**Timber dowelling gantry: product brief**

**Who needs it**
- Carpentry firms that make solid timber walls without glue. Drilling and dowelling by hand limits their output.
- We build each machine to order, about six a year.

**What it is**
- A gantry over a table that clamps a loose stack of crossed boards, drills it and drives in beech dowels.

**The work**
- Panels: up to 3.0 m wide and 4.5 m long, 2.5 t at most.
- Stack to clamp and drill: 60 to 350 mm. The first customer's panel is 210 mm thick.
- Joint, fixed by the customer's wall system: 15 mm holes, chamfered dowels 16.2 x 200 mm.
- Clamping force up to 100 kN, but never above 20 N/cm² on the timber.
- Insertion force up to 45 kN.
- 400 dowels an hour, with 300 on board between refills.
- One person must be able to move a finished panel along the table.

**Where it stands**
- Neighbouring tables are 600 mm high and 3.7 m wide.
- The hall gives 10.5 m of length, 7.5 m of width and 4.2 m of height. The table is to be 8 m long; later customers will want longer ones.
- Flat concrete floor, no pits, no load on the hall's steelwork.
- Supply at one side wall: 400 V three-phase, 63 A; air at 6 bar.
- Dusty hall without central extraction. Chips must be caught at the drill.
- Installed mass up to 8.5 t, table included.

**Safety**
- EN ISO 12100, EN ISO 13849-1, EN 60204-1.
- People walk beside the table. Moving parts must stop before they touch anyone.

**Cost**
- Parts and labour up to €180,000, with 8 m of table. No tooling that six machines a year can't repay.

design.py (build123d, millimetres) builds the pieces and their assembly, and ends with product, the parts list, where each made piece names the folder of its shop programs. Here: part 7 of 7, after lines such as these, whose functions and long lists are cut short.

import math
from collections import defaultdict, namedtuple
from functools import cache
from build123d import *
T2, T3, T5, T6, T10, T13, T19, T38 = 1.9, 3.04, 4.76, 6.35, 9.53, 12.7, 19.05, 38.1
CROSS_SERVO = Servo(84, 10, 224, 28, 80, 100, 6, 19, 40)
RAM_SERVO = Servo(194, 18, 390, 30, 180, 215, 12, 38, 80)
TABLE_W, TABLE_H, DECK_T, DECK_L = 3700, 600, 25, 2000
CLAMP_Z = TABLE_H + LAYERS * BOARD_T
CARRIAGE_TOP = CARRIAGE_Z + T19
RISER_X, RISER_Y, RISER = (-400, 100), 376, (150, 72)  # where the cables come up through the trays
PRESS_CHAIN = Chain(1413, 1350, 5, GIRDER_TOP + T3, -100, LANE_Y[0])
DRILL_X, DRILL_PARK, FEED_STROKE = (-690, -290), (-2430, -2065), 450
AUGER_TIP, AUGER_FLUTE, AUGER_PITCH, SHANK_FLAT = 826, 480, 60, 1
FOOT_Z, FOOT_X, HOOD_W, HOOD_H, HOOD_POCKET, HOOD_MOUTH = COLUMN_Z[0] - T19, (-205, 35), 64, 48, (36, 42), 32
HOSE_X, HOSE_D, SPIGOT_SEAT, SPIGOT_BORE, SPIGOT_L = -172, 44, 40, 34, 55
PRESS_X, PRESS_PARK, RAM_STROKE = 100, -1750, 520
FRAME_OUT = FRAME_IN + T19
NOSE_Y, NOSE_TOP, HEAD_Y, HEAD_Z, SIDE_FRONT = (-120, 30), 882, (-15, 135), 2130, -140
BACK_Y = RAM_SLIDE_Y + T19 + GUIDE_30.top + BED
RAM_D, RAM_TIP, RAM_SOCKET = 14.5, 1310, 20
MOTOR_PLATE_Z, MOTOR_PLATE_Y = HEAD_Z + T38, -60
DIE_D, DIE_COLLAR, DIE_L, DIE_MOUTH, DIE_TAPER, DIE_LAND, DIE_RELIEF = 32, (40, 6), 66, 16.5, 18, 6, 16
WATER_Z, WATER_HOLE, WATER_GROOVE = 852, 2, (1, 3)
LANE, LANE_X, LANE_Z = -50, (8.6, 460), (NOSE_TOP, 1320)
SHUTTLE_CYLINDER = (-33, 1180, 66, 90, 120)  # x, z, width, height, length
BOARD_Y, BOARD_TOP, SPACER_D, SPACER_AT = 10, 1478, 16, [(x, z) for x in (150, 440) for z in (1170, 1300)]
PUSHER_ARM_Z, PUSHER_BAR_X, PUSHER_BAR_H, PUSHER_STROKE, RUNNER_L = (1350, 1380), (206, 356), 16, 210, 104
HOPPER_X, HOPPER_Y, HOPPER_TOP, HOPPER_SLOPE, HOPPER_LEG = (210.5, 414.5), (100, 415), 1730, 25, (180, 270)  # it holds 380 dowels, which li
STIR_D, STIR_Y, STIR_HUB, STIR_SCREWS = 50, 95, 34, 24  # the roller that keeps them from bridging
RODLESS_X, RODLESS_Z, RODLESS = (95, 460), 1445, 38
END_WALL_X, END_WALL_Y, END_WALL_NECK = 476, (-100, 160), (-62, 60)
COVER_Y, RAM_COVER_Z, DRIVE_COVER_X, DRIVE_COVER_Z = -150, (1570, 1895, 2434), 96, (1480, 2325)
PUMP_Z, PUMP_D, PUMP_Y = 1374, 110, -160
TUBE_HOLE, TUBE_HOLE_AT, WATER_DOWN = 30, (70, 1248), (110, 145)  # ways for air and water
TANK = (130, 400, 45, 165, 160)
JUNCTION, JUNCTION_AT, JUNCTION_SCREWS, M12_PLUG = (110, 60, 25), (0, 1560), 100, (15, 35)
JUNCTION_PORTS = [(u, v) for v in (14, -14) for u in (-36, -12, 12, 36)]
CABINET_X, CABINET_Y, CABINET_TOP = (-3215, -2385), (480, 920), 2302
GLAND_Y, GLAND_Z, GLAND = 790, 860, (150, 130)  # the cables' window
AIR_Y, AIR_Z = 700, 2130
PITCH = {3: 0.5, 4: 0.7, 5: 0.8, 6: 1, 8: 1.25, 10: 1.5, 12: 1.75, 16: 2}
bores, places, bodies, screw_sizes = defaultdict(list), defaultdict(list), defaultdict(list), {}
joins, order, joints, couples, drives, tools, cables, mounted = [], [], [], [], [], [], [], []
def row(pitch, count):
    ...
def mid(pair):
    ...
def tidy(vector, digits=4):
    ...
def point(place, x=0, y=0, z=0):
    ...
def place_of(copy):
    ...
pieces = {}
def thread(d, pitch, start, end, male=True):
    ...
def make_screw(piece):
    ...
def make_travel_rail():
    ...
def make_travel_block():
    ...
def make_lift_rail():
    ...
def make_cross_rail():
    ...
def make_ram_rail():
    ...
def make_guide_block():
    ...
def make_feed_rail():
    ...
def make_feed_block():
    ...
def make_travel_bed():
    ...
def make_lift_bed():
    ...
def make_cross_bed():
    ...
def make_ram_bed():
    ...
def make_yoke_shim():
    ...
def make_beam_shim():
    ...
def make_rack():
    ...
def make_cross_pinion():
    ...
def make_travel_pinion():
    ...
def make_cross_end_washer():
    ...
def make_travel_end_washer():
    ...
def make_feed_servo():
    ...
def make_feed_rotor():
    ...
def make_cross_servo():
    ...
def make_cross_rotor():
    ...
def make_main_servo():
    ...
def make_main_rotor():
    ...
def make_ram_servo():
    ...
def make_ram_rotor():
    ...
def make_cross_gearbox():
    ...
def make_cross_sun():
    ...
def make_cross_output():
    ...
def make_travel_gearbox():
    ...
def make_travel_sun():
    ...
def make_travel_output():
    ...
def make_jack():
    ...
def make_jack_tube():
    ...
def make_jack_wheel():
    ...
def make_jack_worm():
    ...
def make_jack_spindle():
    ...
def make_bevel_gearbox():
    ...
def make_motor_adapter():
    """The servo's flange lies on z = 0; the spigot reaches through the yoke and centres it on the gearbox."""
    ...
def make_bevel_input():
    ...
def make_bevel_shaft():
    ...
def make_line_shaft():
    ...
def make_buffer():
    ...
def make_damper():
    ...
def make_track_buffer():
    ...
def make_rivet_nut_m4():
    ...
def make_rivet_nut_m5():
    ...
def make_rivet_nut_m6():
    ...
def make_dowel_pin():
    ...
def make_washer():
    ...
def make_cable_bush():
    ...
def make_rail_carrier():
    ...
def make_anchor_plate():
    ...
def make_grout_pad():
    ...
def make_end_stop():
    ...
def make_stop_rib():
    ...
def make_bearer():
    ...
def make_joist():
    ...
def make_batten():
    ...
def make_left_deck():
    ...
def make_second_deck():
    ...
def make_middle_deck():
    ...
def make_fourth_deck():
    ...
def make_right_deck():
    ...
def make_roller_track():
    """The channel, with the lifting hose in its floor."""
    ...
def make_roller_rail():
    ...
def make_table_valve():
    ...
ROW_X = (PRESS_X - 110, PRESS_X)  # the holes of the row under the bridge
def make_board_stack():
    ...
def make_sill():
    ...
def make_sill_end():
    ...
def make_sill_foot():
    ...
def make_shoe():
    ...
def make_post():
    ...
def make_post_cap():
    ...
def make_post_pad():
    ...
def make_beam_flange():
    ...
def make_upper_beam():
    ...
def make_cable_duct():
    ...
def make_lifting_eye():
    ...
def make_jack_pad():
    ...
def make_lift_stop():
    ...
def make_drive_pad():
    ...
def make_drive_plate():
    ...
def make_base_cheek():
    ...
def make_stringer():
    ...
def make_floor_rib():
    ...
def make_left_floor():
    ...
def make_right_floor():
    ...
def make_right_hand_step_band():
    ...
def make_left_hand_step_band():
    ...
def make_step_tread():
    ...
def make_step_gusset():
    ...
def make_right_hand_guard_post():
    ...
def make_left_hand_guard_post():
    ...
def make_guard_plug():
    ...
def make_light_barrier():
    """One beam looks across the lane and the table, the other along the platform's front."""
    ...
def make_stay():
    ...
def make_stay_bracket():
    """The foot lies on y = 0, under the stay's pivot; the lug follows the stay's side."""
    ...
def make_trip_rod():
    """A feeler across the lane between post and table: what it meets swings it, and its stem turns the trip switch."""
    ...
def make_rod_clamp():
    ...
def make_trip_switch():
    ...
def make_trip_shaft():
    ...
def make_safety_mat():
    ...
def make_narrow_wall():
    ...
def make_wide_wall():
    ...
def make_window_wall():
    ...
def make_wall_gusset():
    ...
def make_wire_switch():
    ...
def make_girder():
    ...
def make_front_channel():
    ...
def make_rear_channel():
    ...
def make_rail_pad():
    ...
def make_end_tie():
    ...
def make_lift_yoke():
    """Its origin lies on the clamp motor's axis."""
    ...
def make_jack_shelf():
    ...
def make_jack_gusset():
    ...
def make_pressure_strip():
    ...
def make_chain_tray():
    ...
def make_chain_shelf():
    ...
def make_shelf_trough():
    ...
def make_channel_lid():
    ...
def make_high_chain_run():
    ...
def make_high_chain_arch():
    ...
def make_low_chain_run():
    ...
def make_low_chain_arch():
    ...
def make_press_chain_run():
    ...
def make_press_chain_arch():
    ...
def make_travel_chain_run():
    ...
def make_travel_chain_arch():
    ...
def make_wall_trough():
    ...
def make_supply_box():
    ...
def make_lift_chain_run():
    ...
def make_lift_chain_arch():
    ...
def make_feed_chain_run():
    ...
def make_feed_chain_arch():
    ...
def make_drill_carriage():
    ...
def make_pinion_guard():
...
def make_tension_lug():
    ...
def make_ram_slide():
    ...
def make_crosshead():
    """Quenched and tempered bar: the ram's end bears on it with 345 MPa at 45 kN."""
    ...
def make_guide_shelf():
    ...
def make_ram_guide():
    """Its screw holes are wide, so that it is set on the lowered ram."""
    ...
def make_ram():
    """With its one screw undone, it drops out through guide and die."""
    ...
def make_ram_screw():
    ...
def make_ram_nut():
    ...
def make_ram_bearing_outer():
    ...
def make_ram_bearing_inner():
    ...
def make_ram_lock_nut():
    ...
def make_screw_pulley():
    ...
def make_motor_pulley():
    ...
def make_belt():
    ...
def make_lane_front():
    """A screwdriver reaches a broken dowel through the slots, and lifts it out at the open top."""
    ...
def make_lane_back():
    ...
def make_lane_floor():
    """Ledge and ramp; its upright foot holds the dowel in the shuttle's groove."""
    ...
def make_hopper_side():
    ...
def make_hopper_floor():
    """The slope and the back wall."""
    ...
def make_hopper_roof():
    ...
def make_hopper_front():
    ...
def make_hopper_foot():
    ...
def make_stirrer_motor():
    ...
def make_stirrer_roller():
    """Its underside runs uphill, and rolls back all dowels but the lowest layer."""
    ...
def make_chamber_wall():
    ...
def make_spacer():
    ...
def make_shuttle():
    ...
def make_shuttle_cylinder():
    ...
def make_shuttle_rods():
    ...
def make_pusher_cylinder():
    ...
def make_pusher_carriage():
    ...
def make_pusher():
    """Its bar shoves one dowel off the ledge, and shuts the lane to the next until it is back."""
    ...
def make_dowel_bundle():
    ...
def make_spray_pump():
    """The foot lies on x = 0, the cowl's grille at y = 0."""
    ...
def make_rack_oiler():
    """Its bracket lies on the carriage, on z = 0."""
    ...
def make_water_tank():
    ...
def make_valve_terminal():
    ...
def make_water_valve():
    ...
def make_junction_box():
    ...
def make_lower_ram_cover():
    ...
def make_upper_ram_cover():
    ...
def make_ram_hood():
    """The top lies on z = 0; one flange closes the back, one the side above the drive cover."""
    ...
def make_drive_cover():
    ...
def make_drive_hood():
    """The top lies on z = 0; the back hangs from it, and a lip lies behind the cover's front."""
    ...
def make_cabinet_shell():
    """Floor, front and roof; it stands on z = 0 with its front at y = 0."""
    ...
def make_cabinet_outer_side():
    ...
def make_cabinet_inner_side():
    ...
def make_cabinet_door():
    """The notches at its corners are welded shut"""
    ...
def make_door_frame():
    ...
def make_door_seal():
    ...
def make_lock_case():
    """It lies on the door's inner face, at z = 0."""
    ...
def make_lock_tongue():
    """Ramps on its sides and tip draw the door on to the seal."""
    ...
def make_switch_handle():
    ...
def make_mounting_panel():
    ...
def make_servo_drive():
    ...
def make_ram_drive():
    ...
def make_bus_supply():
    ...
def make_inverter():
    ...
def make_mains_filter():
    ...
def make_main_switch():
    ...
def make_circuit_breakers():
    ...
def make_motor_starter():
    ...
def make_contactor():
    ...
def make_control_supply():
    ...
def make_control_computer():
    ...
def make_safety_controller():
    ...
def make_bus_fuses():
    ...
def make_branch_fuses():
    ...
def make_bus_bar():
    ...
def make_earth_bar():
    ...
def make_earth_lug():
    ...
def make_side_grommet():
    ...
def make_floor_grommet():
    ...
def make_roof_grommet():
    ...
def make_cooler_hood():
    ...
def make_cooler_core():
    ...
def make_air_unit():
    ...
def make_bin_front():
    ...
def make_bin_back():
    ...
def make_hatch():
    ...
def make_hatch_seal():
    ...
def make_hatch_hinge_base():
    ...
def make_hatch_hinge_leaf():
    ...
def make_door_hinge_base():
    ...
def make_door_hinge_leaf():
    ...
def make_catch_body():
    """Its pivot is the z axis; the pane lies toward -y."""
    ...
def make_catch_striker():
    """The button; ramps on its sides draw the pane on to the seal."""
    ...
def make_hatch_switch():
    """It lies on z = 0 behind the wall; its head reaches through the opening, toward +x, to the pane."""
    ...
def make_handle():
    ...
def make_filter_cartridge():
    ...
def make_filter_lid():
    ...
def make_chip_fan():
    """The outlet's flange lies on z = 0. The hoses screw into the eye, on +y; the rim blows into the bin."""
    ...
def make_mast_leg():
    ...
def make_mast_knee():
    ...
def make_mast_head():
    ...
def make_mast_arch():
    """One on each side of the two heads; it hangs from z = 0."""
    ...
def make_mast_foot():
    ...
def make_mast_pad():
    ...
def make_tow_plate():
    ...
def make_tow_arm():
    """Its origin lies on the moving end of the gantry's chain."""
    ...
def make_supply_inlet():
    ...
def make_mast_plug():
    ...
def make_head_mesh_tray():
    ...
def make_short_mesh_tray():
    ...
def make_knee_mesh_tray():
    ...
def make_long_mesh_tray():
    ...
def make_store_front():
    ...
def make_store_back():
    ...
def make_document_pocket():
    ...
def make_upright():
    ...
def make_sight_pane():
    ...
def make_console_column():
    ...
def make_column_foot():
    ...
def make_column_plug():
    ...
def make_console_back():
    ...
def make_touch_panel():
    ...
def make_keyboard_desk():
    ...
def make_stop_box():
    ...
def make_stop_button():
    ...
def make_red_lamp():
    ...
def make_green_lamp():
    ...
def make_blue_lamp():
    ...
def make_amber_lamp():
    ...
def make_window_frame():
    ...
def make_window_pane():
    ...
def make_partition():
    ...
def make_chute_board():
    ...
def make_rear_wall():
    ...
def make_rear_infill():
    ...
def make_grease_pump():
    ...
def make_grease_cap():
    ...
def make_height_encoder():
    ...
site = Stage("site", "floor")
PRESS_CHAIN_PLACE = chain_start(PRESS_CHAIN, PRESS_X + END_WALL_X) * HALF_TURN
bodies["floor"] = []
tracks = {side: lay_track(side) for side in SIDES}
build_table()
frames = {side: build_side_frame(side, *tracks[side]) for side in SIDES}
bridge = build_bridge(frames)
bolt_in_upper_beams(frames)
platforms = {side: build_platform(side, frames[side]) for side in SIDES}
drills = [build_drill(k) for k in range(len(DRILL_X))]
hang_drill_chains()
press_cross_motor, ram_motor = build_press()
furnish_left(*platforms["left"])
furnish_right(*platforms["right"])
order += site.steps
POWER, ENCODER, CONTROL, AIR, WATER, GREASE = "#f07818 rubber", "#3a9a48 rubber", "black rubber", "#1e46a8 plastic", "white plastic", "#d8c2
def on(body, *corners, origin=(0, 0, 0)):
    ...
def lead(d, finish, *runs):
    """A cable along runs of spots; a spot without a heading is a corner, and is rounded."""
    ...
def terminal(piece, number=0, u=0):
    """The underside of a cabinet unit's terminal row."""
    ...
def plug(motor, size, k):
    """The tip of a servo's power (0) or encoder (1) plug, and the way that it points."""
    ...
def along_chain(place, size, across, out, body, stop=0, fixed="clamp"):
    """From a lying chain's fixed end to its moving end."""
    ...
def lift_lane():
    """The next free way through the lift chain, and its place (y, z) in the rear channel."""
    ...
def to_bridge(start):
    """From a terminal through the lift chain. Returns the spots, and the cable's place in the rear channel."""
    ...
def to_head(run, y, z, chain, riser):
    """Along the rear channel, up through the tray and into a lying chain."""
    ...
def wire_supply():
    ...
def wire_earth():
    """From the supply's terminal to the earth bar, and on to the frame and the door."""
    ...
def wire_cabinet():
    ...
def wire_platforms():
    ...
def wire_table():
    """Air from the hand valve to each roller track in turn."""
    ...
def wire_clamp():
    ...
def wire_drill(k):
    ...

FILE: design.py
def wire_press():
    origin, wall = Vector(PRESS_X, 0, 0), END_WALL_X - T13
    deck_z, behind = CARRIAGE_TOP + 26, END_WALL_Y[1] + 50
    slots = iter((across, out) for out in (-12, 12) for across in row(14, 4))

    def here(*corners):
        return on("press", *corners, origin=origin)

    def arrive(run, y, z):
        across, out = next(slots)
        run = to_head(run, y, z, along_chain(PRESS_CHAIN_PLACE, PRESS_CHAIN, across, out, "press"), RISER_X[1])
        end = run[-1].at - origin
        end.X = wall - 22 + across / 2
        return run + here(end), end

    for n, (d, finish) in enumerate(((9, POWER), (7, ENCODER))):
        run, end = arrive(*to_bridge(terminal("Servo drive", 4, 14 * n - 7)))
        tip, x, y = plug(press_cross_motor, CROSS_SERVO, n)[0] - origin, END_WALL_X + 20 + 10 * n, behind + 10 * n
        lead(d, finish, run, here((end.X, y, end.Z), (end.X, y, deck_z), (x, y, deck_z), (x, tip.Y, deck_z), (tip.X + 30, tip.Y, deck_z), tip - (0, 0, 60), tip))
    for n, (d, finish) in enumerate(((13, POWER), (8, ENCODER))):
        run, end = arrive(*to_bridge(terminal("Ram drive", 0, 14 * n - 7)))
        tip, y, under, front = plug(ram_motor, RAM_SERVO, n)[0] - origin, HOPPER_Y[0] - 22 - 14 * n, MOTOR_PLATE_Z - RAM_SERVO.length - RAM_SERVO.cap - 24, COVER_Y + 26
        x = TANK[1] + 8 - 14 * n
        lead(d, finish, run, here((end.X, y + 110, end.Z), (end.X, y, DRIVE_COVER_Z[0] + 20), (x, y, DRIVE_COVER_Z[0] + 120), (x, y, under), (x, front, under), (x, front, tip.Z + 70), (tip.X, tip.Y, tip.Z + 70), tip))
    pump = Vector(END_WALL_X + PUMP_D / 2 + 1, PUMP_Y + 240, PUMP_Z)
    run, end = arrive(*to_bridge(terminal("Motor starter", 0)))
    lead(7, CONTROL, run, here((end.X, behind + 25, end.Z), (end.X, behind + 25, deck_z + 60), (pump.X, behind + 25, deck_z + 60), (pump.X, pump.Y - 90, deck_z + 60), pump - (0, 90, PUMP_D / 2 - 5)))
    box = lambda u, v, w: point(place_of("Junction box-1"), u, v, w) - origin
    ports = iter([box(u, v, JUNCTION[2] + M12_PLUG[1] + w) for w in (0, 22)] for u, v in JUNCTION_PORTS)
    run, end = arrive(*to_bridge(terminal("Safety controller", 0, 52)))
    gland = box(-JUNCTION[0] / 2, 0, JUNCTION[2] / 2)
    lead(8, CONTROL, run, here((end.X, behind - 70, end.Z), (gland.X, behind - 70, gland.Z), gland))
    valve = lambda u, v, w=48: point(place_of("Valve terminal-1"), u, v, w) - origin
    tap = lambda u, v, w=22: point(place_of("Water valve-1"), u, v, w) - origin
    port, beside = next(ports), HOPPER_X[1] + T5 + 18
    lead(5, CONTROL, here(*port, (port[1].X, HOPPER_Y[0] - 14, port[1].Z), (port[1].X, HOPPER_Y[0] - 14, BOARD_TOP), (beside, HOPPER_Y[0] - 14, BOARD_TOP), (beside, STIR_Y, STIR_Z), (HOPPER_X[1], STIR_Y, STIR_Z)))
    lead(4, CONTROL, here(*next(ports), tap(0, 8, 82), tap(0, 8, 40)))
    for v in (-8, -26):
        lead(4, CONTROL, here(*next(ports), valve(0, v, 76), valve(0, v)))
    run, y, z = lift_lane()
    foot, port = run[0].at, Vector(CABINET_X[1] + 55, AIR_Y + 68, AIR_Z - 58)
    supply = on("travel", port, (port.X, GLAND_Y + 90, port.Z), (port.X, GLAND_Y + 90, GLAND_Z + 100), (foot.X, foot.Y, GLAND_Z + 100))
    run, end = arrive(supply + run, y, z)
    inlet = valve(-55, 0, 8)
    lead(10, AIR, run, here((end.X, behind - 90, end.Z), (inlet.X, behind - 90, inlet.Z), inlet))

    cx, cz, _, high, _ = SHUTTLE_CYLINDER
    (hole_y, hole_z), gap, over = TUBE_HOLE_AT, (FRAME_OUT + TANK[0]) / 2, BOARD_TOP + 45
    behind_board, low = BOARD_Y + 35, BOARD_TOP - 50

    def to_shuttle(u):
        """Between the magazine board and the hopper."""
        return [(wall - 90, behind_board + u, over), (wall - 90, behind_board + u, low), (gap, behind_board + u, low), (gap, hole_y + u, low - 60), (gap, hole_y + u, hole_z), (cx, hole_y + u, hole_z), (cx, hole_y + u, cz + high / 2)]

    rodless = lambda x: [(x, BOARD_Y - RODLESS / 2, RODLESS_Z + RODLESS / 2 + 10 + z) for z in (30, 0)]
    for v, u, x in ((-18, -7, RODLESS_X[1] - 60), (18, 7, RODLESS_X[1] - 80)):
        lead(6, AIR, here(valve(-20, v), valve(-20, v, 90 + u), *to_shuttle(u)))
        lead(6, AIR, here(valve(20, v), valve(20, v, 85 + v), *rodless(x)))
    level = [(wall - 90, behind_board + 10, over - 20), (HOPPER_X[0] - 14, behind_board + 10, over - 20), (HOPPER_X[0] - 14, behind_board + 10, CARRIAGE_TOP + TANK[4])]
    for tail in (level, to_shuttle(0), rodless(RODLESS_X[1] - 100)):
        lead(4, CONTROL, here(*next(ports), *tail))
    round_wall = END_WALL_Y[1] + 25
    lead(4, WATER, here((TANK[1], mid(TANK[2:4]), deck_z - 5), (wall - 25, mid(TANK[2:4]), deck_z - 5), (wall - 25, round_wall, deck_z + 20), (pump.X, round_wall, deck_z + 20), pump + (0, 50, 0), pump))
    outlet = pump - (0, 30, 33)
    lead(4, WATER, here(outlet, outlet - (0, 0, 40), (pump.X, round_wall, outlet.Z - 40), (wall - 20, round_wall, outlet.Z - 40), (wall - 20, BACK_Y - 60, over), tap(-97, 0), tap(-15, 0)))
    lead(4, WATER, here(tap(15, 0), tap(40, 0), tap(40, -40, 70), tap(40, -130, 115), (wall - 115, behind_board + 16, over), (wall - 115, behind_board + 16, low), (WATER_DOWN[0] + 40, behind_board + 16, low), (*WATER_DOWN, low - 20), (*WATER_DOWN, WATER_Z), (0, WATER_DOWN[1], WATER_Z), (0, NOSE_Y[1] + 14, WATER_Z)))


wire_supply()
wire_earth()
wire_cabinet()
wire_platforms()
wire_table()
wire_clamp()
for k in range(len(DRILL_X)):
    wire_drill(k)
wire_press()


def depth(joint):
    """How many joints lie between this one and the floor."""
    return 0 if joint["on"] == "floor" else 1 + depth(next(j for j in joints if j["moves"] == joint["on"]))


def heads_at(shift):
    return {"drill 1": shift, "drill 2": shift, "press": shift}


def boring(name):
    """One blind hole, down and up."""
    return [{"move": {f"{name} feed": z, f"{name} spindle": turn}, "seconds": 0.5, "steady": True} for z, turn in ((TABLE_H + 11 - AUGER_TIP, 1080), (0, 2160))]


def copies(piece, shape):
    return [place * shape for place in places[piece]]


if __name__ == "__main__":
    assembly = Compound(children=[
        *copies("Travel rail", make_travel_rail()),  # Travel rail
        *copies("Travel block", make_travel_block()),  # Travel block
        *copies("Lift rail", make_lift_rail()),  # Lift rail
        *copies("Cross rail", make_cross_rail()),  # Cross rail
        *copies("Ram rail", make_ram_rail()),  # Ram rail
        *copies("Guide block", make_guide_block()),  # Guide block
        *copies("Feed rail", make_feed_rail()),  # Feed rail
        *copies("Feed block", make_feed_block()),  # Feed block
        *copies("Travel bed", make_travel_bed()),  # Travel bed
        *copies("Lift bed", make_lift_bed()),  # Lift bed
        *copies("Cross bed", make_cross_bed()),  # Cross bed
        *copies("Ram bed", make_ram_bed()),  # Ram bed
        *copies("Yoke shim", make_yoke_shim()),  # Yoke shim
        *copies("Beam shim", make_beam_shim()),  # Beam shim
        *copies("Rack", make_rack()),  # Rack
        *copies("Cross pinion", make_cross_pinion()),  # Cross pinion
        *copies("Travel pinion", make_travel_pinion()),  # Travel pinion
        *copies("Cross end washer", make_cross_end_washer()),  # Cross end washer
        *copies("Travel end washer", make_travel_end_washer()),  # Travel end washer
        *copies("Feed servo", make_feed_servo()),  # Feed servo
        *copies("Feed rotor", make_feed_rotor()),  # Feed rotor
        *copies("Cross servo", make_cross_servo()),  # Cross servo
        *copies("Cross rotor", make_cross_rotor()),  # Cross rotor
        *copies("Main servo", make_main_servo()),  # Main servo
        *copies("Main rotor", make_main_rotor()),  # Main rotor
        *copies("Ram servo", make_ram_servo()),  # Ram servo
        *copies("Ram rotor", make_ram_rotor()),  # Ram rotor
        *copies("Cross gearbox", make_cross_gearbox()),  # Cross gearbox
        *copies("Cross sun", make_cross_sun()),  # Cross sun
        *copies("Cross output", make_cross_output()),  # Cross output
        *copies("Travel gearbox", make_travel_gearbox()),  # Travel gearbox
        *copies("Travel sun", make_travel_sun()),  # Travel sun
        *copies("Travel output", make_travel_output()),  # Travel output
        *copies("Jack", make_jack()),  # Jack
        *copies("Jack tube", make_jack_tube()),  # Jack tube
        *copies("Jack wheel", make_jack_wheel()),  # Jack wheel
        *copies("Jack worm", make_jack_worm()),  # Jack worm
        *copies("Jack spindle", make_jack_spindle()),  # Jack spindle
        *copies("Bevel gearbox", make_bevel_gearbox()),  # Bevel gearbox
        *copies("Motor adapter", make_motor_adapter()),  # Motor adapter
        *copies("Bevel input", make_bevel_input()),  # Bevel input
        *copies("Bevel shaft", make_bevel_shaft()),  # Bevel shaft
        *copies("Line shaft", make_line_shaft()),  # Line shaft
        *copies("Buffer", make_buffer()),  # Buffer
        *copies("Damper", make_damper()),  # Damper
        *copies("Track buffer", make_track_buffer()),  # Track buffer
        *copies("Rivet nut m4", make_rivet_nut_m4()),  # Rivet nut m4
        *copies("Rivet nut m5", make_rivet_nut_m5()),  # Rivet nut m5
        *copies("Rivet nut m6", make_rivet_nut_m6()),  # Rivet nut m6
        *copies("Dowel pin", make_dowel_pin()),  # Dowel pin
        *copies("Washer", make_washer()),  # Washer
        *copies("Cable bush", make_cable_bush()),  # Cable bush
        *copies("Rail carrier", make_rail_carrier()),  # Rail carrier
        *copies("Anchor plate", make_anchor_plate()),  # Anchor plate
        *copies("Grout pad", make_grout_pad()),  # Grout pad
        *copies("End stop", make_end_stop()),  # End stop
        *copies("Stop rib", make_stop_rib()),  # Stop rib
        *copies("Bearer", make_bearer()),  # Bearer
        *copies("Joist", make_joist()),  # Joist
        *copies("Batten", make_batten()),  # Batten
        *copies("Left deck", make_left_deck()),  # Left deck
        *copies("Second deck", make_second_deck()),  # Second deck
        *copies("Middle deck", make_middle_deck()),  # Middle deck
        *copies("Fourth deck", make_fourth_deck()),  # Fourth deck
        *copies("Right deck", make_right_deck()),  # Right deck
        *copies("Roller track", make_roller_track()),  # Roller track
        *copies("Roller rail", make_roller_rail()),  # Roller rail
        *copies("Table valve", make_table_valve()),  # Table valve
        *copies("Board stack", make_board_stack()),  # Board stack
        *copies("Sill", make_sill()),  # Sill
        *copies("Sill end", make_sill_end()),  # Sill end
        *copies("Sill foot", make_sill_foot()),  # Sill foot
        *copies("Shoe", make_shoe()),  # Shoe
        *copies("Post", make_post()),  # Post
        *copies("Post cap", make_post_cap()),  # Post cap
        *copies("Post pad", make_post_pad()),  # Post pad
        *copies("Beam flange", make_beam_flange()),  # Beam flange
        *copies("Upper beam", make_upper_beam()),  # Upper beam
        *copies("Cable duct", make_cable_duct()),  # Cable duct
        *copies("Lifting eye", make_lifting_eye()),  # Lifting eye
        *copies("Jack pad", make_jack_pad()),  # Jack pad
        *copies("Lift stop", make_lift_stop()),  # Lift stop
        *copies("Drive pad", make_drive_pad()),  # Drive pad
        *copies("Drive plate", make_drive_plate()),  # Drive plate
        *copies("Base cheek", make_base_cheek()),  # Base cheek
        *copies("Stringer", make_stringer()),  # Stringer
        *copies("Floor rib", make_floor_rib()),  # Floor rib
        *copies("Left floor", make_left_floor()),  # Left floor
        *copies("Right floor", make_right_floor()),  # Right floor
        *copies("Right hand step band", make_right_hand_step_band()),  # Right hand step band
        *copies("Left hand step band", make_left_hand_step_band()),  # Left hand step band
        *copies("Step tread", make_step_tread()),  # Step tread
        *copies("Step gusset", make_step_gusset()),  # Step gusset
        *copies("Right hand guard post", make_right_hand_guard_post()),  # Right hand guard post
        *copies("Left hand guard post", make_left_hand_guard_post()),  # Left hand guard post
        *copies("Guard plug", make_guard_plug()),  # Guard plug
        *copies("Light barrier", make_light_barrier()),  # Light barrier
        *copies("Stay", make_stay()),  # Stay
        *copies("Stay bracket", make_stay_bracket()),  # Stay bracket
        *copies("Trip rod", make_trip_rod()),  # Trip rod
        *copies("Rod clamp", make_rod_clamp()),  # Rod clamp
        *copies("Trip switch", make_trip_switch()),  # Trip switch
        *copies("Trip shaft", make_trip_shaft()),  # Trip shaft
        *copies("Safety mat", make_safety_mat()),  # Safety mat
        *copies("Narrow wall", make_narrow_wall()),  # Narrow wall
        *copies("Wide wall", make_wide_wall()),  # Wide wall
        *copies("Window wall", make_window_wall()),  # Window wall
        *copies("Wall gusset", make_wall_gusset()),  # Wall gusset
        *copies("Wire switch", make_wire_switch()),  # Wire switch
        *copies("Girder", make_girder()),  # Girder
        *copies("Front channel", make_front_channel()),  # Front channel
        *copies("Rear channel", make_rear_channel()),  # Rear channel
        *copies("Rail pad", make_rail_pad()),  # Rail pad
        *copies("End tie", make_end_tie()),  # End tie
        *copies("Lift yoke", make_lift_yoke()),  # Lift yoke
        *copies("Jack shelf", make_jack_shelf()),  # Jack shelf
        *copies("Jack gusset", make_jack_gusset()),  # Jack gusset
        *copies("Pressure strip", make_pressure_strip()),  # Pressure strip
        *copies("Chain tray", make_chain_tray()),  # Chain tray
        *copies("Chain shelf", make_chain_shelf()),  # Chain shelf
        *copies("Shelf trough", make_shelf_trough()),  # Shelf trough
        *copies("Channel lid", make_channel_lid()),  # Channel lid
        *copies("High chain run", make_high_chain_run()),  # High chain run
        *copies("High chain arch", make_high_chain_arch()),  # High chain arch
        *copies("Low chain run", make_low_chain_run()),  # Low chain run
        *copies("Low chain arch", make_low_chain_arch()),  # Low chain arch
        *copies("Press chain run", make_press_chain_run()),  # Press chain run
        *copies("Press chain arch", make_press_chain_arch()),  # Press chain arch
        *copies("Travel chain run", make_travel_chain_run()),  # Travel chain run
        *copies("Travel chain arch", make_travel_chain_arch()),  # Travel chain arch
        *copies("Wall trough", make_wall_trough()),  # Wall trough
        *copies("Supply box", make_supply_box()),  # Supply box
        *copies("Lift chain run", make_lift_chain_run()),  # Lift chain run
        *copies("Lift chain arch", make_lift_chain_arch()),  # Lift chain arch
        *copies("Feed chain run", make_feed_chain_run()),  # Feed chain run
        *copies("Feed chain arch", make_feed_chain_arch()),  # Feed chain arch
        *copies("Drill carriage", make_drill_carriage()),  # Drill carriage
        *copies("Pinion guard", make_pinion_guard()),  # Pinion guard
        *copies("Column cheek", make_column_cheek()),  # Column cheek
        *copies("Chain guide", make_chain_guide()),  # Chain guide
        *copies("High arm", make_high_arm()),  # High arm
        *copies("Low arm", make_low_arm()),  # Low arm
        *copies("Column", make_column()),  # Column

        *copies("Motor shelf", make_motor_shelf()),  # Motor shelf
        *copies("Feed slide", make_feed_slide()),  # Feed slide
        *copies("Shelf gusset", make_shelf_gusset()),  # Shelf gusset
        *copies("Motor cage", make_motor_cage()),  # Motor cage
        *copies("Grease distributor", make_grease_distributor()),  # Grease distributor
        *copies("Spindle motor", make_spindle_motor()),  # Spindle motor
        *copies("Spindle cowl", make_spindle_cowl()),  # Spindle cowl
        *copies("Spindle rotor", make_spindle_rotor()),  # Spindle rotor
        *copies("Chuck", make_chuck()),  # Chuck
        *copies("Auger", make_auger()),  # Auger
        *copies("Feed screw", make_feed_screw()),  # Feed screw
        *copies("Feed nut", make_feed_nut()),  # Feed nut
        *copies("Feed bearing outer", make_feed_bearing_outer()),  # Feed bearing outer
        *copies("Feed bearing inner", make_feed_bearing_inner()),  # Feed bearing inner
        *copies("Feed lock nut", make_feed_lock_nut()),  # Feed lock nut
        *copies("Coupling", make_coupling()),  # Coupling
        *copies("Screw plate", make_screw_plate()),  # Screw plate
        *copies("Lantern", make_lantern()),  # Lantern
        *copies("Drill foot", make_drill_foot()),  # Drill foot
        *copies("Auger bush", make_auger_bush()),  # Auger bush
        *copies("Hose spigot", make_hose_spigot()),  # Hose spigot
        *copies("Hose cuff", make_hose_cuff()),  # Hose cuff
        *copies("Chip hood", make_chip_hood()),  # Chip hood
        *copies("Press carriage", make_press_carriage()),  # Press carriage
        *copies("Left side", make_left_side()),  # Left side
        *copies("Right side", make_right_side()),  # Right side
        *copies("Frame back", make_frame_back()),  # Frame back
        *copies("Magazine board", make_magazine_board()),  # Magazine board
        *copies("End wall", make_end_wall()),  # End wall
        *copies("Magazine shield", make_magazine_shield()),  # Magazine shield
        *copies("Nose", make_nose()),  # Nose
        *copies("Die", make_die()),  # Die
        *copies("Water fitting", make_water_fitting()),  # Water fitting
        *copies("Head block", make_head_block()),  # Head block
        *copies("Motor plate", make_motor_plate()),  # Motor plate
        *copies("Tension plate", make_tension_plate()),  # Tension plate
        *copies("Tension lug", make_tension_lug()),  # Tension lug
        *copies("Ram slide", make_ram_slide()),  # Ram slide
        *copies("Crosshead", make_crosshead()),  # Crosshead
        *copies("Guide shelf", make_guide_shelf()),  # Guide shelf
        *copies("Ram guide", make_ram_guide()),  # Ram guide
        *copies("Ram", make_ram()),  # Ram
        *copies("Ram screw", make_ram_screw()),  # Ram screw
        *copies("Ram nut", make_ram_nut()),  # Ram nut
        *copies("Ram bearing outer", make_ram_bearing_outer()),  # Ram bearing outer
        *copies("Ram bearing inner", make_ram_bearing_inner()),  # Ram bearing inner
        *copies("Ram lock nut", make_ram_lock_nut()),  # Ram lock nut
        *copies("Screw pulley", make_screw_pulley()),  # Screw pulley
        *copies("Motor pulley", make_motor_pulley()),  # Motor pulley
        *copies("Belt", make_belt()),  # Belt
        *copies("Lane front", make_lane_front()),  # Lane front
        *copies("Lane back", make_lane_back()),  # Lane back
        *copies("Lane floor", make_lane_floor()),  # Lane floor
        *copies("Hopper side", make_hopper_side()),  # Hopper side
        *copies("Hopper floor", make_hopper_floor()),  # Hopper floor
        *copies("Hopper roof", make_hopper_roof()),  # Hopper roof
        *copies("Hopper front", make_hopper_front()),  # Hopper front
        *copies("Hopper foot", make_hopper_foot()),  # Hopper foot
        *copies("Stirrer motor", make_stirrer_motor()),  # Stirrer motor
        *copies("Stirrer roller", make_stirrer_roller()),  # Stirrer roller
        *copies("Chamber wall", make_chamber_wall()),  # Chamber wall
        *copies("Spacer", make_spacer()),  # Spacer
        *copies("Shuttle", make_shuttle()),  # Shuttle
        *copies("Shuttle cylinder", make_shuttle_cylinder()),  # Shuttle cylinder
        *copies("Shuttle rods", make_shuttle_rods()),  # Shuttle rods
        *copies("Pusher cylinder", make_pusher_cylinder()),  # Pusher cylinder
        *copies("Pusher carriage", make_pusher_carriage()),  # Pusher carriage
        *copies("Pusher", make_pusher()),  # Pusher
        *copies("Dowel bundle", make_dowel_bundle()),  # Dowel bundle
        *copies("Spray pump", make_spray_pump()),  # Spray pump
        *copies("Rack oiler", make_rack_oiler()),  # Rack oiler
        *copies("Water tank", make_water_tank()),  # Water tank
        *copies("Valve terminal", make_valve_terminal()),  # Valve terminal
        *copies("Water valve", make_water_valve()),  # Water valve
        *copies("Junction box", make_junction_box()),  # Junction box
        *copies("Lower ram cover", make_lower_ram_cover()),  # Lower ram cover
        *copies("Upper ram cover", make_upper_ram_cover()),  # Upper ram cover
        *copies("Ram hood", make_ram_hood()),  # Ram hood
        *copies("Drive cover", make_drive_cover()),  # Drive cover
        *copies("Drive hood", make_drive_hood()),  # Drive hood
        *copies("Cabinet shell", make_cabinet_shell()),  # Cabinet shell
        *copies("Cabinet outer side", make_cabinet_outer_side()),  # Cabinet outer side
        *copies("Cabinet inner side", make_cabinet_inner_side()),  # Cabinet inner side
        *copies("Cabinet door", make_cabinet_door()),  # Cabinet door
        *copies("Door frame", make_door_frame()),  # Door frame
        *copies("Door seal", make_door_seal()),  # Door seal
        *copies("Lock case", make_lock_case()),  # Lock case
        *copies("Lock tongue", make_lock_tongue()),  # Lock tongue
        *copies("Switch handle", make_switch_handle()),  # Switch handle
        *copies("Mounting panel", make_mounting_panel()),  # Mounting panel
        *copies("Servo drive", make_servo_drive()),  # Servo drive
        *copies("Ram drive", make_ram_drive()),  # Ram drive
        *copies("Bus supply", make_bus_supply()),  # Bus supply
        *copies("Inverter", make_inverter()),  # Inverter
        *copies("Mains filter", make_mains_filter()),  # Mains filter
        *copies("Main switch", make_main_switch()),  # Main switch
        *copies("Circuit breakers", make_circuit_breakers()),  # Circuit breakers
        *copies("Motor starter", make_motor_starter()),  # Motor starter
        *copies("Contactor", make_contactor()),  # Contactor
        *copies("Control supply", make_control_supply()),  # Control supply
        *copies("Control computer", make_control_computer()),  # Control computer
        *copies("Safety controller", make_safety_controller()),  # Safety controller
        *copies("Bus fuses", make_bus_fuses()),  # Bus fuses
        *copies("Branch fuses", make_branch_fuses()),  # Branch fuses
        *copies("Bus bar", make_bus_bar()),  # Bus bar
        *copies("Earth bar", make_earth_bar()),  # Earth bar
        *copies("Earth lug", make_earth_lug()),  # Earth lug
        *copies("Side grommet", make_side_grommet()),  # Side grommet
        *copies("Floor grommet", make_floor_grommet()),  # Floor grommet
        *copies("Roof grommet", make_roof_grommet()),  # Roof grommet
        *copies("Cooler hood", make_cooler_hood()),  # Cooler hood
        *copies("Cooler core", make_cooler_core()),  # Cooler core
        *copies("Air unit", make_air_unit()),  # Air unit
        *copies("Bin front", make_bin_front()),  # Bin front
        *copies("Bin back", make_bin_back()),  # Bin back
        *copies("Hatch", make_hatch()),  # Hatch
        *copies("Hatch seal", make_hatch_seal()),  # Hatch seal
        *copies("Hatch hinge base", make_hatch_hinge_base()),  # Hatch hinge base
        *copies("Hatch hinge leaf", make_hatch_hinge_leaf()),  # Hatch hinge leaf
        *copies("Door hinge base", make_door_hinge_base()),  # Door hinge base
        *copies("Door hinge leaf", make_door_hinge_leaf()),  # Door hinge leaf
        *copies("Catch body", make_catch_body()),  # Catch body
        *copies("Catch striker", make_catch_striker()),  # Catch striker
        *copies("Hatch switch", make_hatch_switch()),  # Hatch switch
        *copies("Handle", make_handle()),  # Handle
        *copies("Filter cartridge", make_filter_cartridge()),  # Filter cartridge
        *copies("Filter lid", make_filter_lid()),  # Filter lid
        *copies("Chip fan", make_chip_fan()),  # Chip fan
        *copies("Mast leg", make_mast_leg()),  # Mast leg
        *copies("Mast knee", make_mast_knee()),  # Mast knee
        *copies("Mast head", make_mast_head()),  # Mast head
        *copies("Mast arch", make_mast_arch()),  # Mast arch
        *copies("Mast foot", make_mast_foot()),  # Mast foot
        *copies("Mast pad", make_mast_pad()),  # Mast pad
        *copies("Tow plate", make_tow_plate()),  # Tow plate
        *copies("Tow arm", make_tow_arm()),  # Tow arm
        *copies("Supply inlet", make_supply_inlet()),  # Supply inlet
        *copies("Mast plug", make_mast_plug()),  # Mast plug
        *copies("Head mesh tray", make_head_mesh_tray()),  # Head mesh tray
        *copies("Short mesh tray", make_short_mesh_tray()),  # Short mesh tray
        *copies("Knee mesh tray", make_knee_mesh_tray()),  # Knee mesh tray
        *copies("Long mesh tray", make_long_mesh_tray()),  # Long mesh tray
        *copies("Store front", make_store_front()),  # Store front
        *copies("Store back", make_store_back()),  # Store back
        *copies("Document pocket", make_document_pocket()),  # Document pocket
        *copies("Upright", make_upright()),  # Upright
        *copies("Sight pane", make_sight_pane()),  # Sight pane
        *copies("Console column", make_console_column()),  # Console column
        *copies("Column foot", make_column_foot()),  # Column foot
        *copies("Column plug", make_column_plug()),  # Column plug
        *copies("Console back", make_console_back()),  # Console back
        *copies("Touch panel", make_touch_panel()),  # Touch panel
        *copies("Keyboard desk", make_keyboard_desk()),  # Keyboard desk
        *copies("Stop box", make_stop_box()),  # Stop box
        *copies("Stop button", make_stop_button()),  # Stop button
        *copies("Red lamp", make_red_lamp()),  # Red lamp
        *copies("Green lamp", make_green_lamp()),  # Green lamp
        *copies("Blue lamp", make_blue_lamp()),  # Blue lamp
        *copies("Amber lamp", make_amber_lamp()),  # Amber lamp
        *copies("Window frame", make_window_frame()),  # Window frame
        *copies("Window pane", make_window_pane()),  # Window pane
        *copies("Partition", make_partition()),  # Partition
        *copies("Chute board", make_chute_board()),  # Chute board
        *copies("Rear wall", make_rear_wall()),  # Rear wall
        *copies("Rear infill", make_rear_infill()),  # Rear infill
        *copies("Grease pump", make_grease_pump()),  # Grease pump
        *copies("Grease cap", make_grease_cap()),  # Grease cap
        *copies("Height encoder", make_height_encoder()),  # Height encoder
        *copies("Cap screw M4x8", make_screw("Cap screw M4x8")),  # Cap screw M4x8
        *copies("Cap screw M4x10", make_screw("Cap screw M4x10")),  # Cap screw M4x10
        *copies("Cap screw M4x12", make_screw("Cap screw M4x12")),  # Cap screw M4x12
        *copies("Cap screw M4x30", make_screw("Cap screw M4x30")),  # Cap screw M4x30
        *copies("Cap screw M5x8", make_screw("Cap screw M5x8")),  # Cap screw M5x8
        *copies("Cap screw M5x10", make_screw("Cap screw M5x10")),  # Cap screw M5x10
        *copies("Cap screw M5x12", make_screw("Cap screw M5x12")),  # Cap screw M5x12
        *copies("Cap screw M5x16", make_screw("Cap screw M5x16")),  # Cap screw M5x16
        *copies("Cap screw M5x20", make_screw("Cap screw M5x20")),  # Cap screw M5x20
        *copies("Cap screw M5x25", make_screw("Cap screw M5x25")),  # Cap screw M5x25
        *copies("Cap screw M5x30", make_screw("Cap screw M5x30")),  # Cap screw M5x30
        *copies("Cap screw M5x60", make_screw("Cap screw M5x60")),  # Cap screw M5x60
        *copies("Cap screw M6x12", make_screw("Cap screw M6x12")),  # Cap screw M6x12
        *copies("Cap screw M6x16", make_screw("Cap screw M6x16")),  # Cap screw M6x16
        *copies("Cap screw M6x20", make_screw("Cap screw M6x20")),  # Cap screw M6x20
        *copies("Cap screw M6x25", make_screw("Cap screw M6x25")),  # Cap screw M6x25
        *copies("Cap screw M6x30", make_screw("Cap screw M6x30")),  # Cap screw M6x30
        *copies("Cap screw M6x40", make_screw("Cap screw M6x40")),  # Cap screw M6x40
        *copies("Cap screw M6x45", make_screw("Cap screw M6x45")),  # Cap screw M6x45
        *copies("Cap screw M6x50", make_screw("Cap screw M6x50")),  # Cap screw M6x50
        *copies("Cap screw M8x12", make_screw("Cap screw M8x12")),  # Cap screw M8x12
        *copies("Cap screw M8x16", make_screw("Cap screw M8x16")),  # Cap screw M8x16
        *copies("Cap screw M8x25", make_screw("Cap screw M8x25")),  # Cap screw M8x25
        *copies("Cap screw M8x30", make_screw("Cap screw M8x30")),  # Cap screw M8x30
        *copies("Cap screw M8x35", make_screw("Cap screw M8x35")),  # Cap screw M8x35
        *copies("Cap screw M8x50", make_screw("Cap screw M8x50")),  # Cap screw M8x50
        *copies("Cap screw M8x80", make_screw("Cap screw M8x80")),  # Cap screw M8x80
        *copies("Cap screw M10x16", make_screw("Cap screw M10x16")),  # Cap screw M10x16
        *copies("Cap screw M10x20", make_screw("Cap screw M10x20")),  # Cap screw M10x20
        *copies("Cap screw M10x30", make_screw("Cap screw M10x30")),  # Cap screw M10x30
        *copies("Cap screw M10x35", make_screw("Cap screw M10x35")),  # Cap screw M10x35
        *copies("Cap screw M10x55", make_screw("Cap screw M10x55")),  # Cap screw M10x55
        *copies("Cap screw M10x80", make_screw("Cap screw M10x80")),  # Cap screw M10x80
        *copies("Cap screw M10x100", make_screw("Cap screw M10x100")),  # Cap screw M10x100
        *copies("Cap screw M12x35", make_screw("Cap screw M12x35")),  # Cap screw M12x35
        *copies("Cap screw M12x40", make_screw("Cap screw M12x40")),  # Cap screw M12x40
        *copies("Cap screw M12x45", make_screw("Cap screw M12x45")),  # Cap screw M12x45
        *copies("Cap screw M12x55", make_screw("Cap screw M12x55")),  # Cap screw M12x55
        *copies("Cap screw M16x40", make_screw("Cap screw M16x40")),  # Cap screw M16x40
        *copies("Button screw M4x8", make_screw("Button screw M4x8")),  # Button screw M4x8
        *copies("Button screw M4x10", make_screw("Button screw M4x10")),  # Button screw M4x10
        *copies("Button screw M4x12", make_screw("Button screw M4x12")),  # Button screw M4x12
        *copies("Button screw M4x16", make_screw("Button screw M4x16")),  # Button screw M4x16
        *copies("Button screw M4x20", make_screw("Button screw M4x20")),  # Button screw M4x20
        *copies("Button screw M5x10", make_screw("Button screw M5x10")),  # Button screw M5x10
        *copies("Button screw M5x12", make_screw("Button screw M5x12")),  # Button screw M5x12
        *copies("Button screw M5x16", make_screw("Button screw M5x16")),  # Button screw M5x16
        *copies("Button screw M5x20", make_screw("Button screw M5x20")),  # Button screw M5x20
        *copies("Button screw M5x25", make_screw("Button screw M5x25")),  # Button screw M5x25
        *copies("Button screw M5x30", make_screw("Button screw M5x30")),  # Button screw M5x30
        *copies("Button screw M6x10", make_screw("Button screw M6x10")),  # Button screw M6x10
        *copies("Button screw M6x12", make_screw("Button screw M6x12")),  # Button screw M6x12
        *copies("Button screw M6x16", make_screw("Button screw M6x16")),  # Button screw M6x16
        *copies("Button screw M6x20", make_screw("Button screw M6x20")),  # Button screw M6x20
        *copies("Countersunk screw M6x30", make_screw("Countersunk screw M6x30")),  # Countersunk screw M6x30
        *copies("Countersunk screw M8x60", make_screw("Countersunk screw M8x60")),  # Countersunk screw M8x60
        *copies("Set screw M8x12", make_screw("Set screw M8x12")),  # Set screw M8x12
        *copies("Wood screw 5x35", make_screw("Wood screw 5x35")),  # Wood screw 5x35
        *copies("Wood screw 6x40", make_screw("Wood screw 6x40")),  # Wood screw 6x40
        *copies("Wood screw 6x100", make_screw("Wood screw 6x100")),  # Wood screw 6x100
        *copies("Wood screw 8x100", make_screw("Wood screw 8x100")),  # Wood screw 8x100
    ])

    for piece, (kind, _, _, size) in screw_sizes.items():
        pieces[piece] = {"bought": f"{kind} {size}", "finish": "zinc steel"}
    for piece, entry in pieces.items():
        tapped = [thread(h.tap, PITCH[h.tap], h.at, tidy(Vector(h.at) + Vector(h.way) * h.tapped), False) for h in bores[piece] if h.tap]
        if tapped and "bought" in entry:
            entry["threads"] = entry.get("threads", []) + tapped

    product = {
        "name": "Timber dowel insertion gantry",
        "yearly": 6,
        "pieces": pieces,
        "bodies": bodies,
        "joins": joins,
        "joints": sorted(joints, key=depth),
        "couples": couples,
        "drives": drives,
        "tools": tools,
        # Rails: 400 V three-phase, 63 A, from the box in the wall's trough through the gantry's chain, the inlet on the mast, main
        #   switch, filter and two contactors in series; air at 6 bar the same way, through the service unit.
        #   560 V DC bus, 60 A, from the bus supply: 63 A fuses and 16 mm2 to the modules' bus bar, 40 A and 10 mm2 to the ram's.
        #   24 V, 40 A, from the control supply through the branch fuses: 10 A and 1.5 mm2 for the ram's module and brake, and for the
        #   other modules and brakes; 4 A and 1 mm2 for computer and safety controller; four of 2 A for the field's leads of 0.34 mm2.
        # Ten servos (2 travel, 2 clamp, 3 cross, 2 feed, 1 ram): each has a drive module on the DC bus, an orange cable that carries
        #   power, earth and the 24 V brake, and a green encoder cable. The ram's module gives 60 A peak, the others 36 A.
        # Two spindles: an inverter each, orange cable. Chip fan and spray pump: a motor starter each, black cables.
        # Circuit breakers: inverters and starters behind the contactors; cooler and control supply ahead of them.
        # Earth: from the supply's terminal to the bar, and on to the frame and the door. Bridge, heads and slides are earthed
        #   by the earth cores of their motors' cables; each cable is drawn as one strand
        # Light barriers (four chains of four, each with a trip switch), three pull-wire switches, the safety mat and three stop buttons:
        #   two-channel inputs of the safety controller. Within 30 ms the drives brake at their peak (stop category 1); then it takes
        #   their torque off, closes the brakes, opens both contactors and dumps the air, until it is reset at the console.
        #   From full speed the gantry stands in 23 + 46 mm; the beams lead the steps by 77. The drives also watch the ends of their
        #   ranges, from their absolute encoders. Two hatch switches stop the chip fan.
        # Two air valves, the water valve, the stirrer, two reed switches and the tank's level switch: junction box, one twelve-core
        #   cable to the fieldbus terminals. The roller tracks have their own air line and hand valve.
        # Height encoder, grease pump and signal tower: fieldbus terminals. Touch panel and keyboard: control computer.
        "cables": cables,

        "order": order,
        "spec": {
            "grams": 7_200_000,  # an estimate: 4.6 t of gantry, and 2.6 t for 8 m of track and table
            "volts": 400,
            "watts": 30_000,
            "work": [{"drive": "ram", "by": "motor", "out": "ram", "travel": RAM_STROKE, "newtons": 45000, "rated": 45000}],  # the drive's peak; a dowel takes 13 kN at most
            "flows": [
                {"of": "water", "bar": 3, "in": [PRESS_X, NOSE_Y[1] + 13, WATER_Z], "out": [PRESS_X, 0, NOSE_TOP - DIE_L + 2], "bore": WATER_HOLE},
                {"of": "air", "bar": 0.05, "in": [DRILL_X[0] + FOOT_X[1] - 2, 0, FOOT_Z - HOOD_POCKET[1] / 2], "out": [DRILL_X[0] + HOSE_X, 0, FOOT_Z + SPIGOT_L - 2], "bore": 10},
            ],
            "loads": [{"on": "Ram-1", "newtons": 45000, "way": [0, 0, 1], "at": [PRESS_X, 0, RAM_TIP]}],
        },
        "stands": False,
        "mounted": mounted,
        "show": [
            {"move": {"clamp": 150}, "seconds": 0.5},
            {"move": {"travel": -600, "pusher": PUSHER_STROKE, "stirrer": 180}, "seconds": 0.5},
            {"move": {"travel": 0, **heads_at(ROW_X[0] - DRILL_X[0])}, "seconds": 0.9},
            {"move": {"clamp": 0}, "seconds": 0.5},
            *boring("drill 1"),
            {"move": {**heads_at(ROW_X[1] - DRILL_X[1]), "pusher": 0}, "seconds": 0.4},
            *boring("drill 2"),
            {"move": {**heads_at(0), "shuttle": -LANE}, "seconds": 0.5},
            {"move": {"ram": CLAMP_Z - RAM_TIP}, "seconds": 0.7},
            {"move": {"ram": 0}, "seconds": 0.4},
            {"move": {"shuttle": 0}, "seconds": 0.2},
        ],
    }
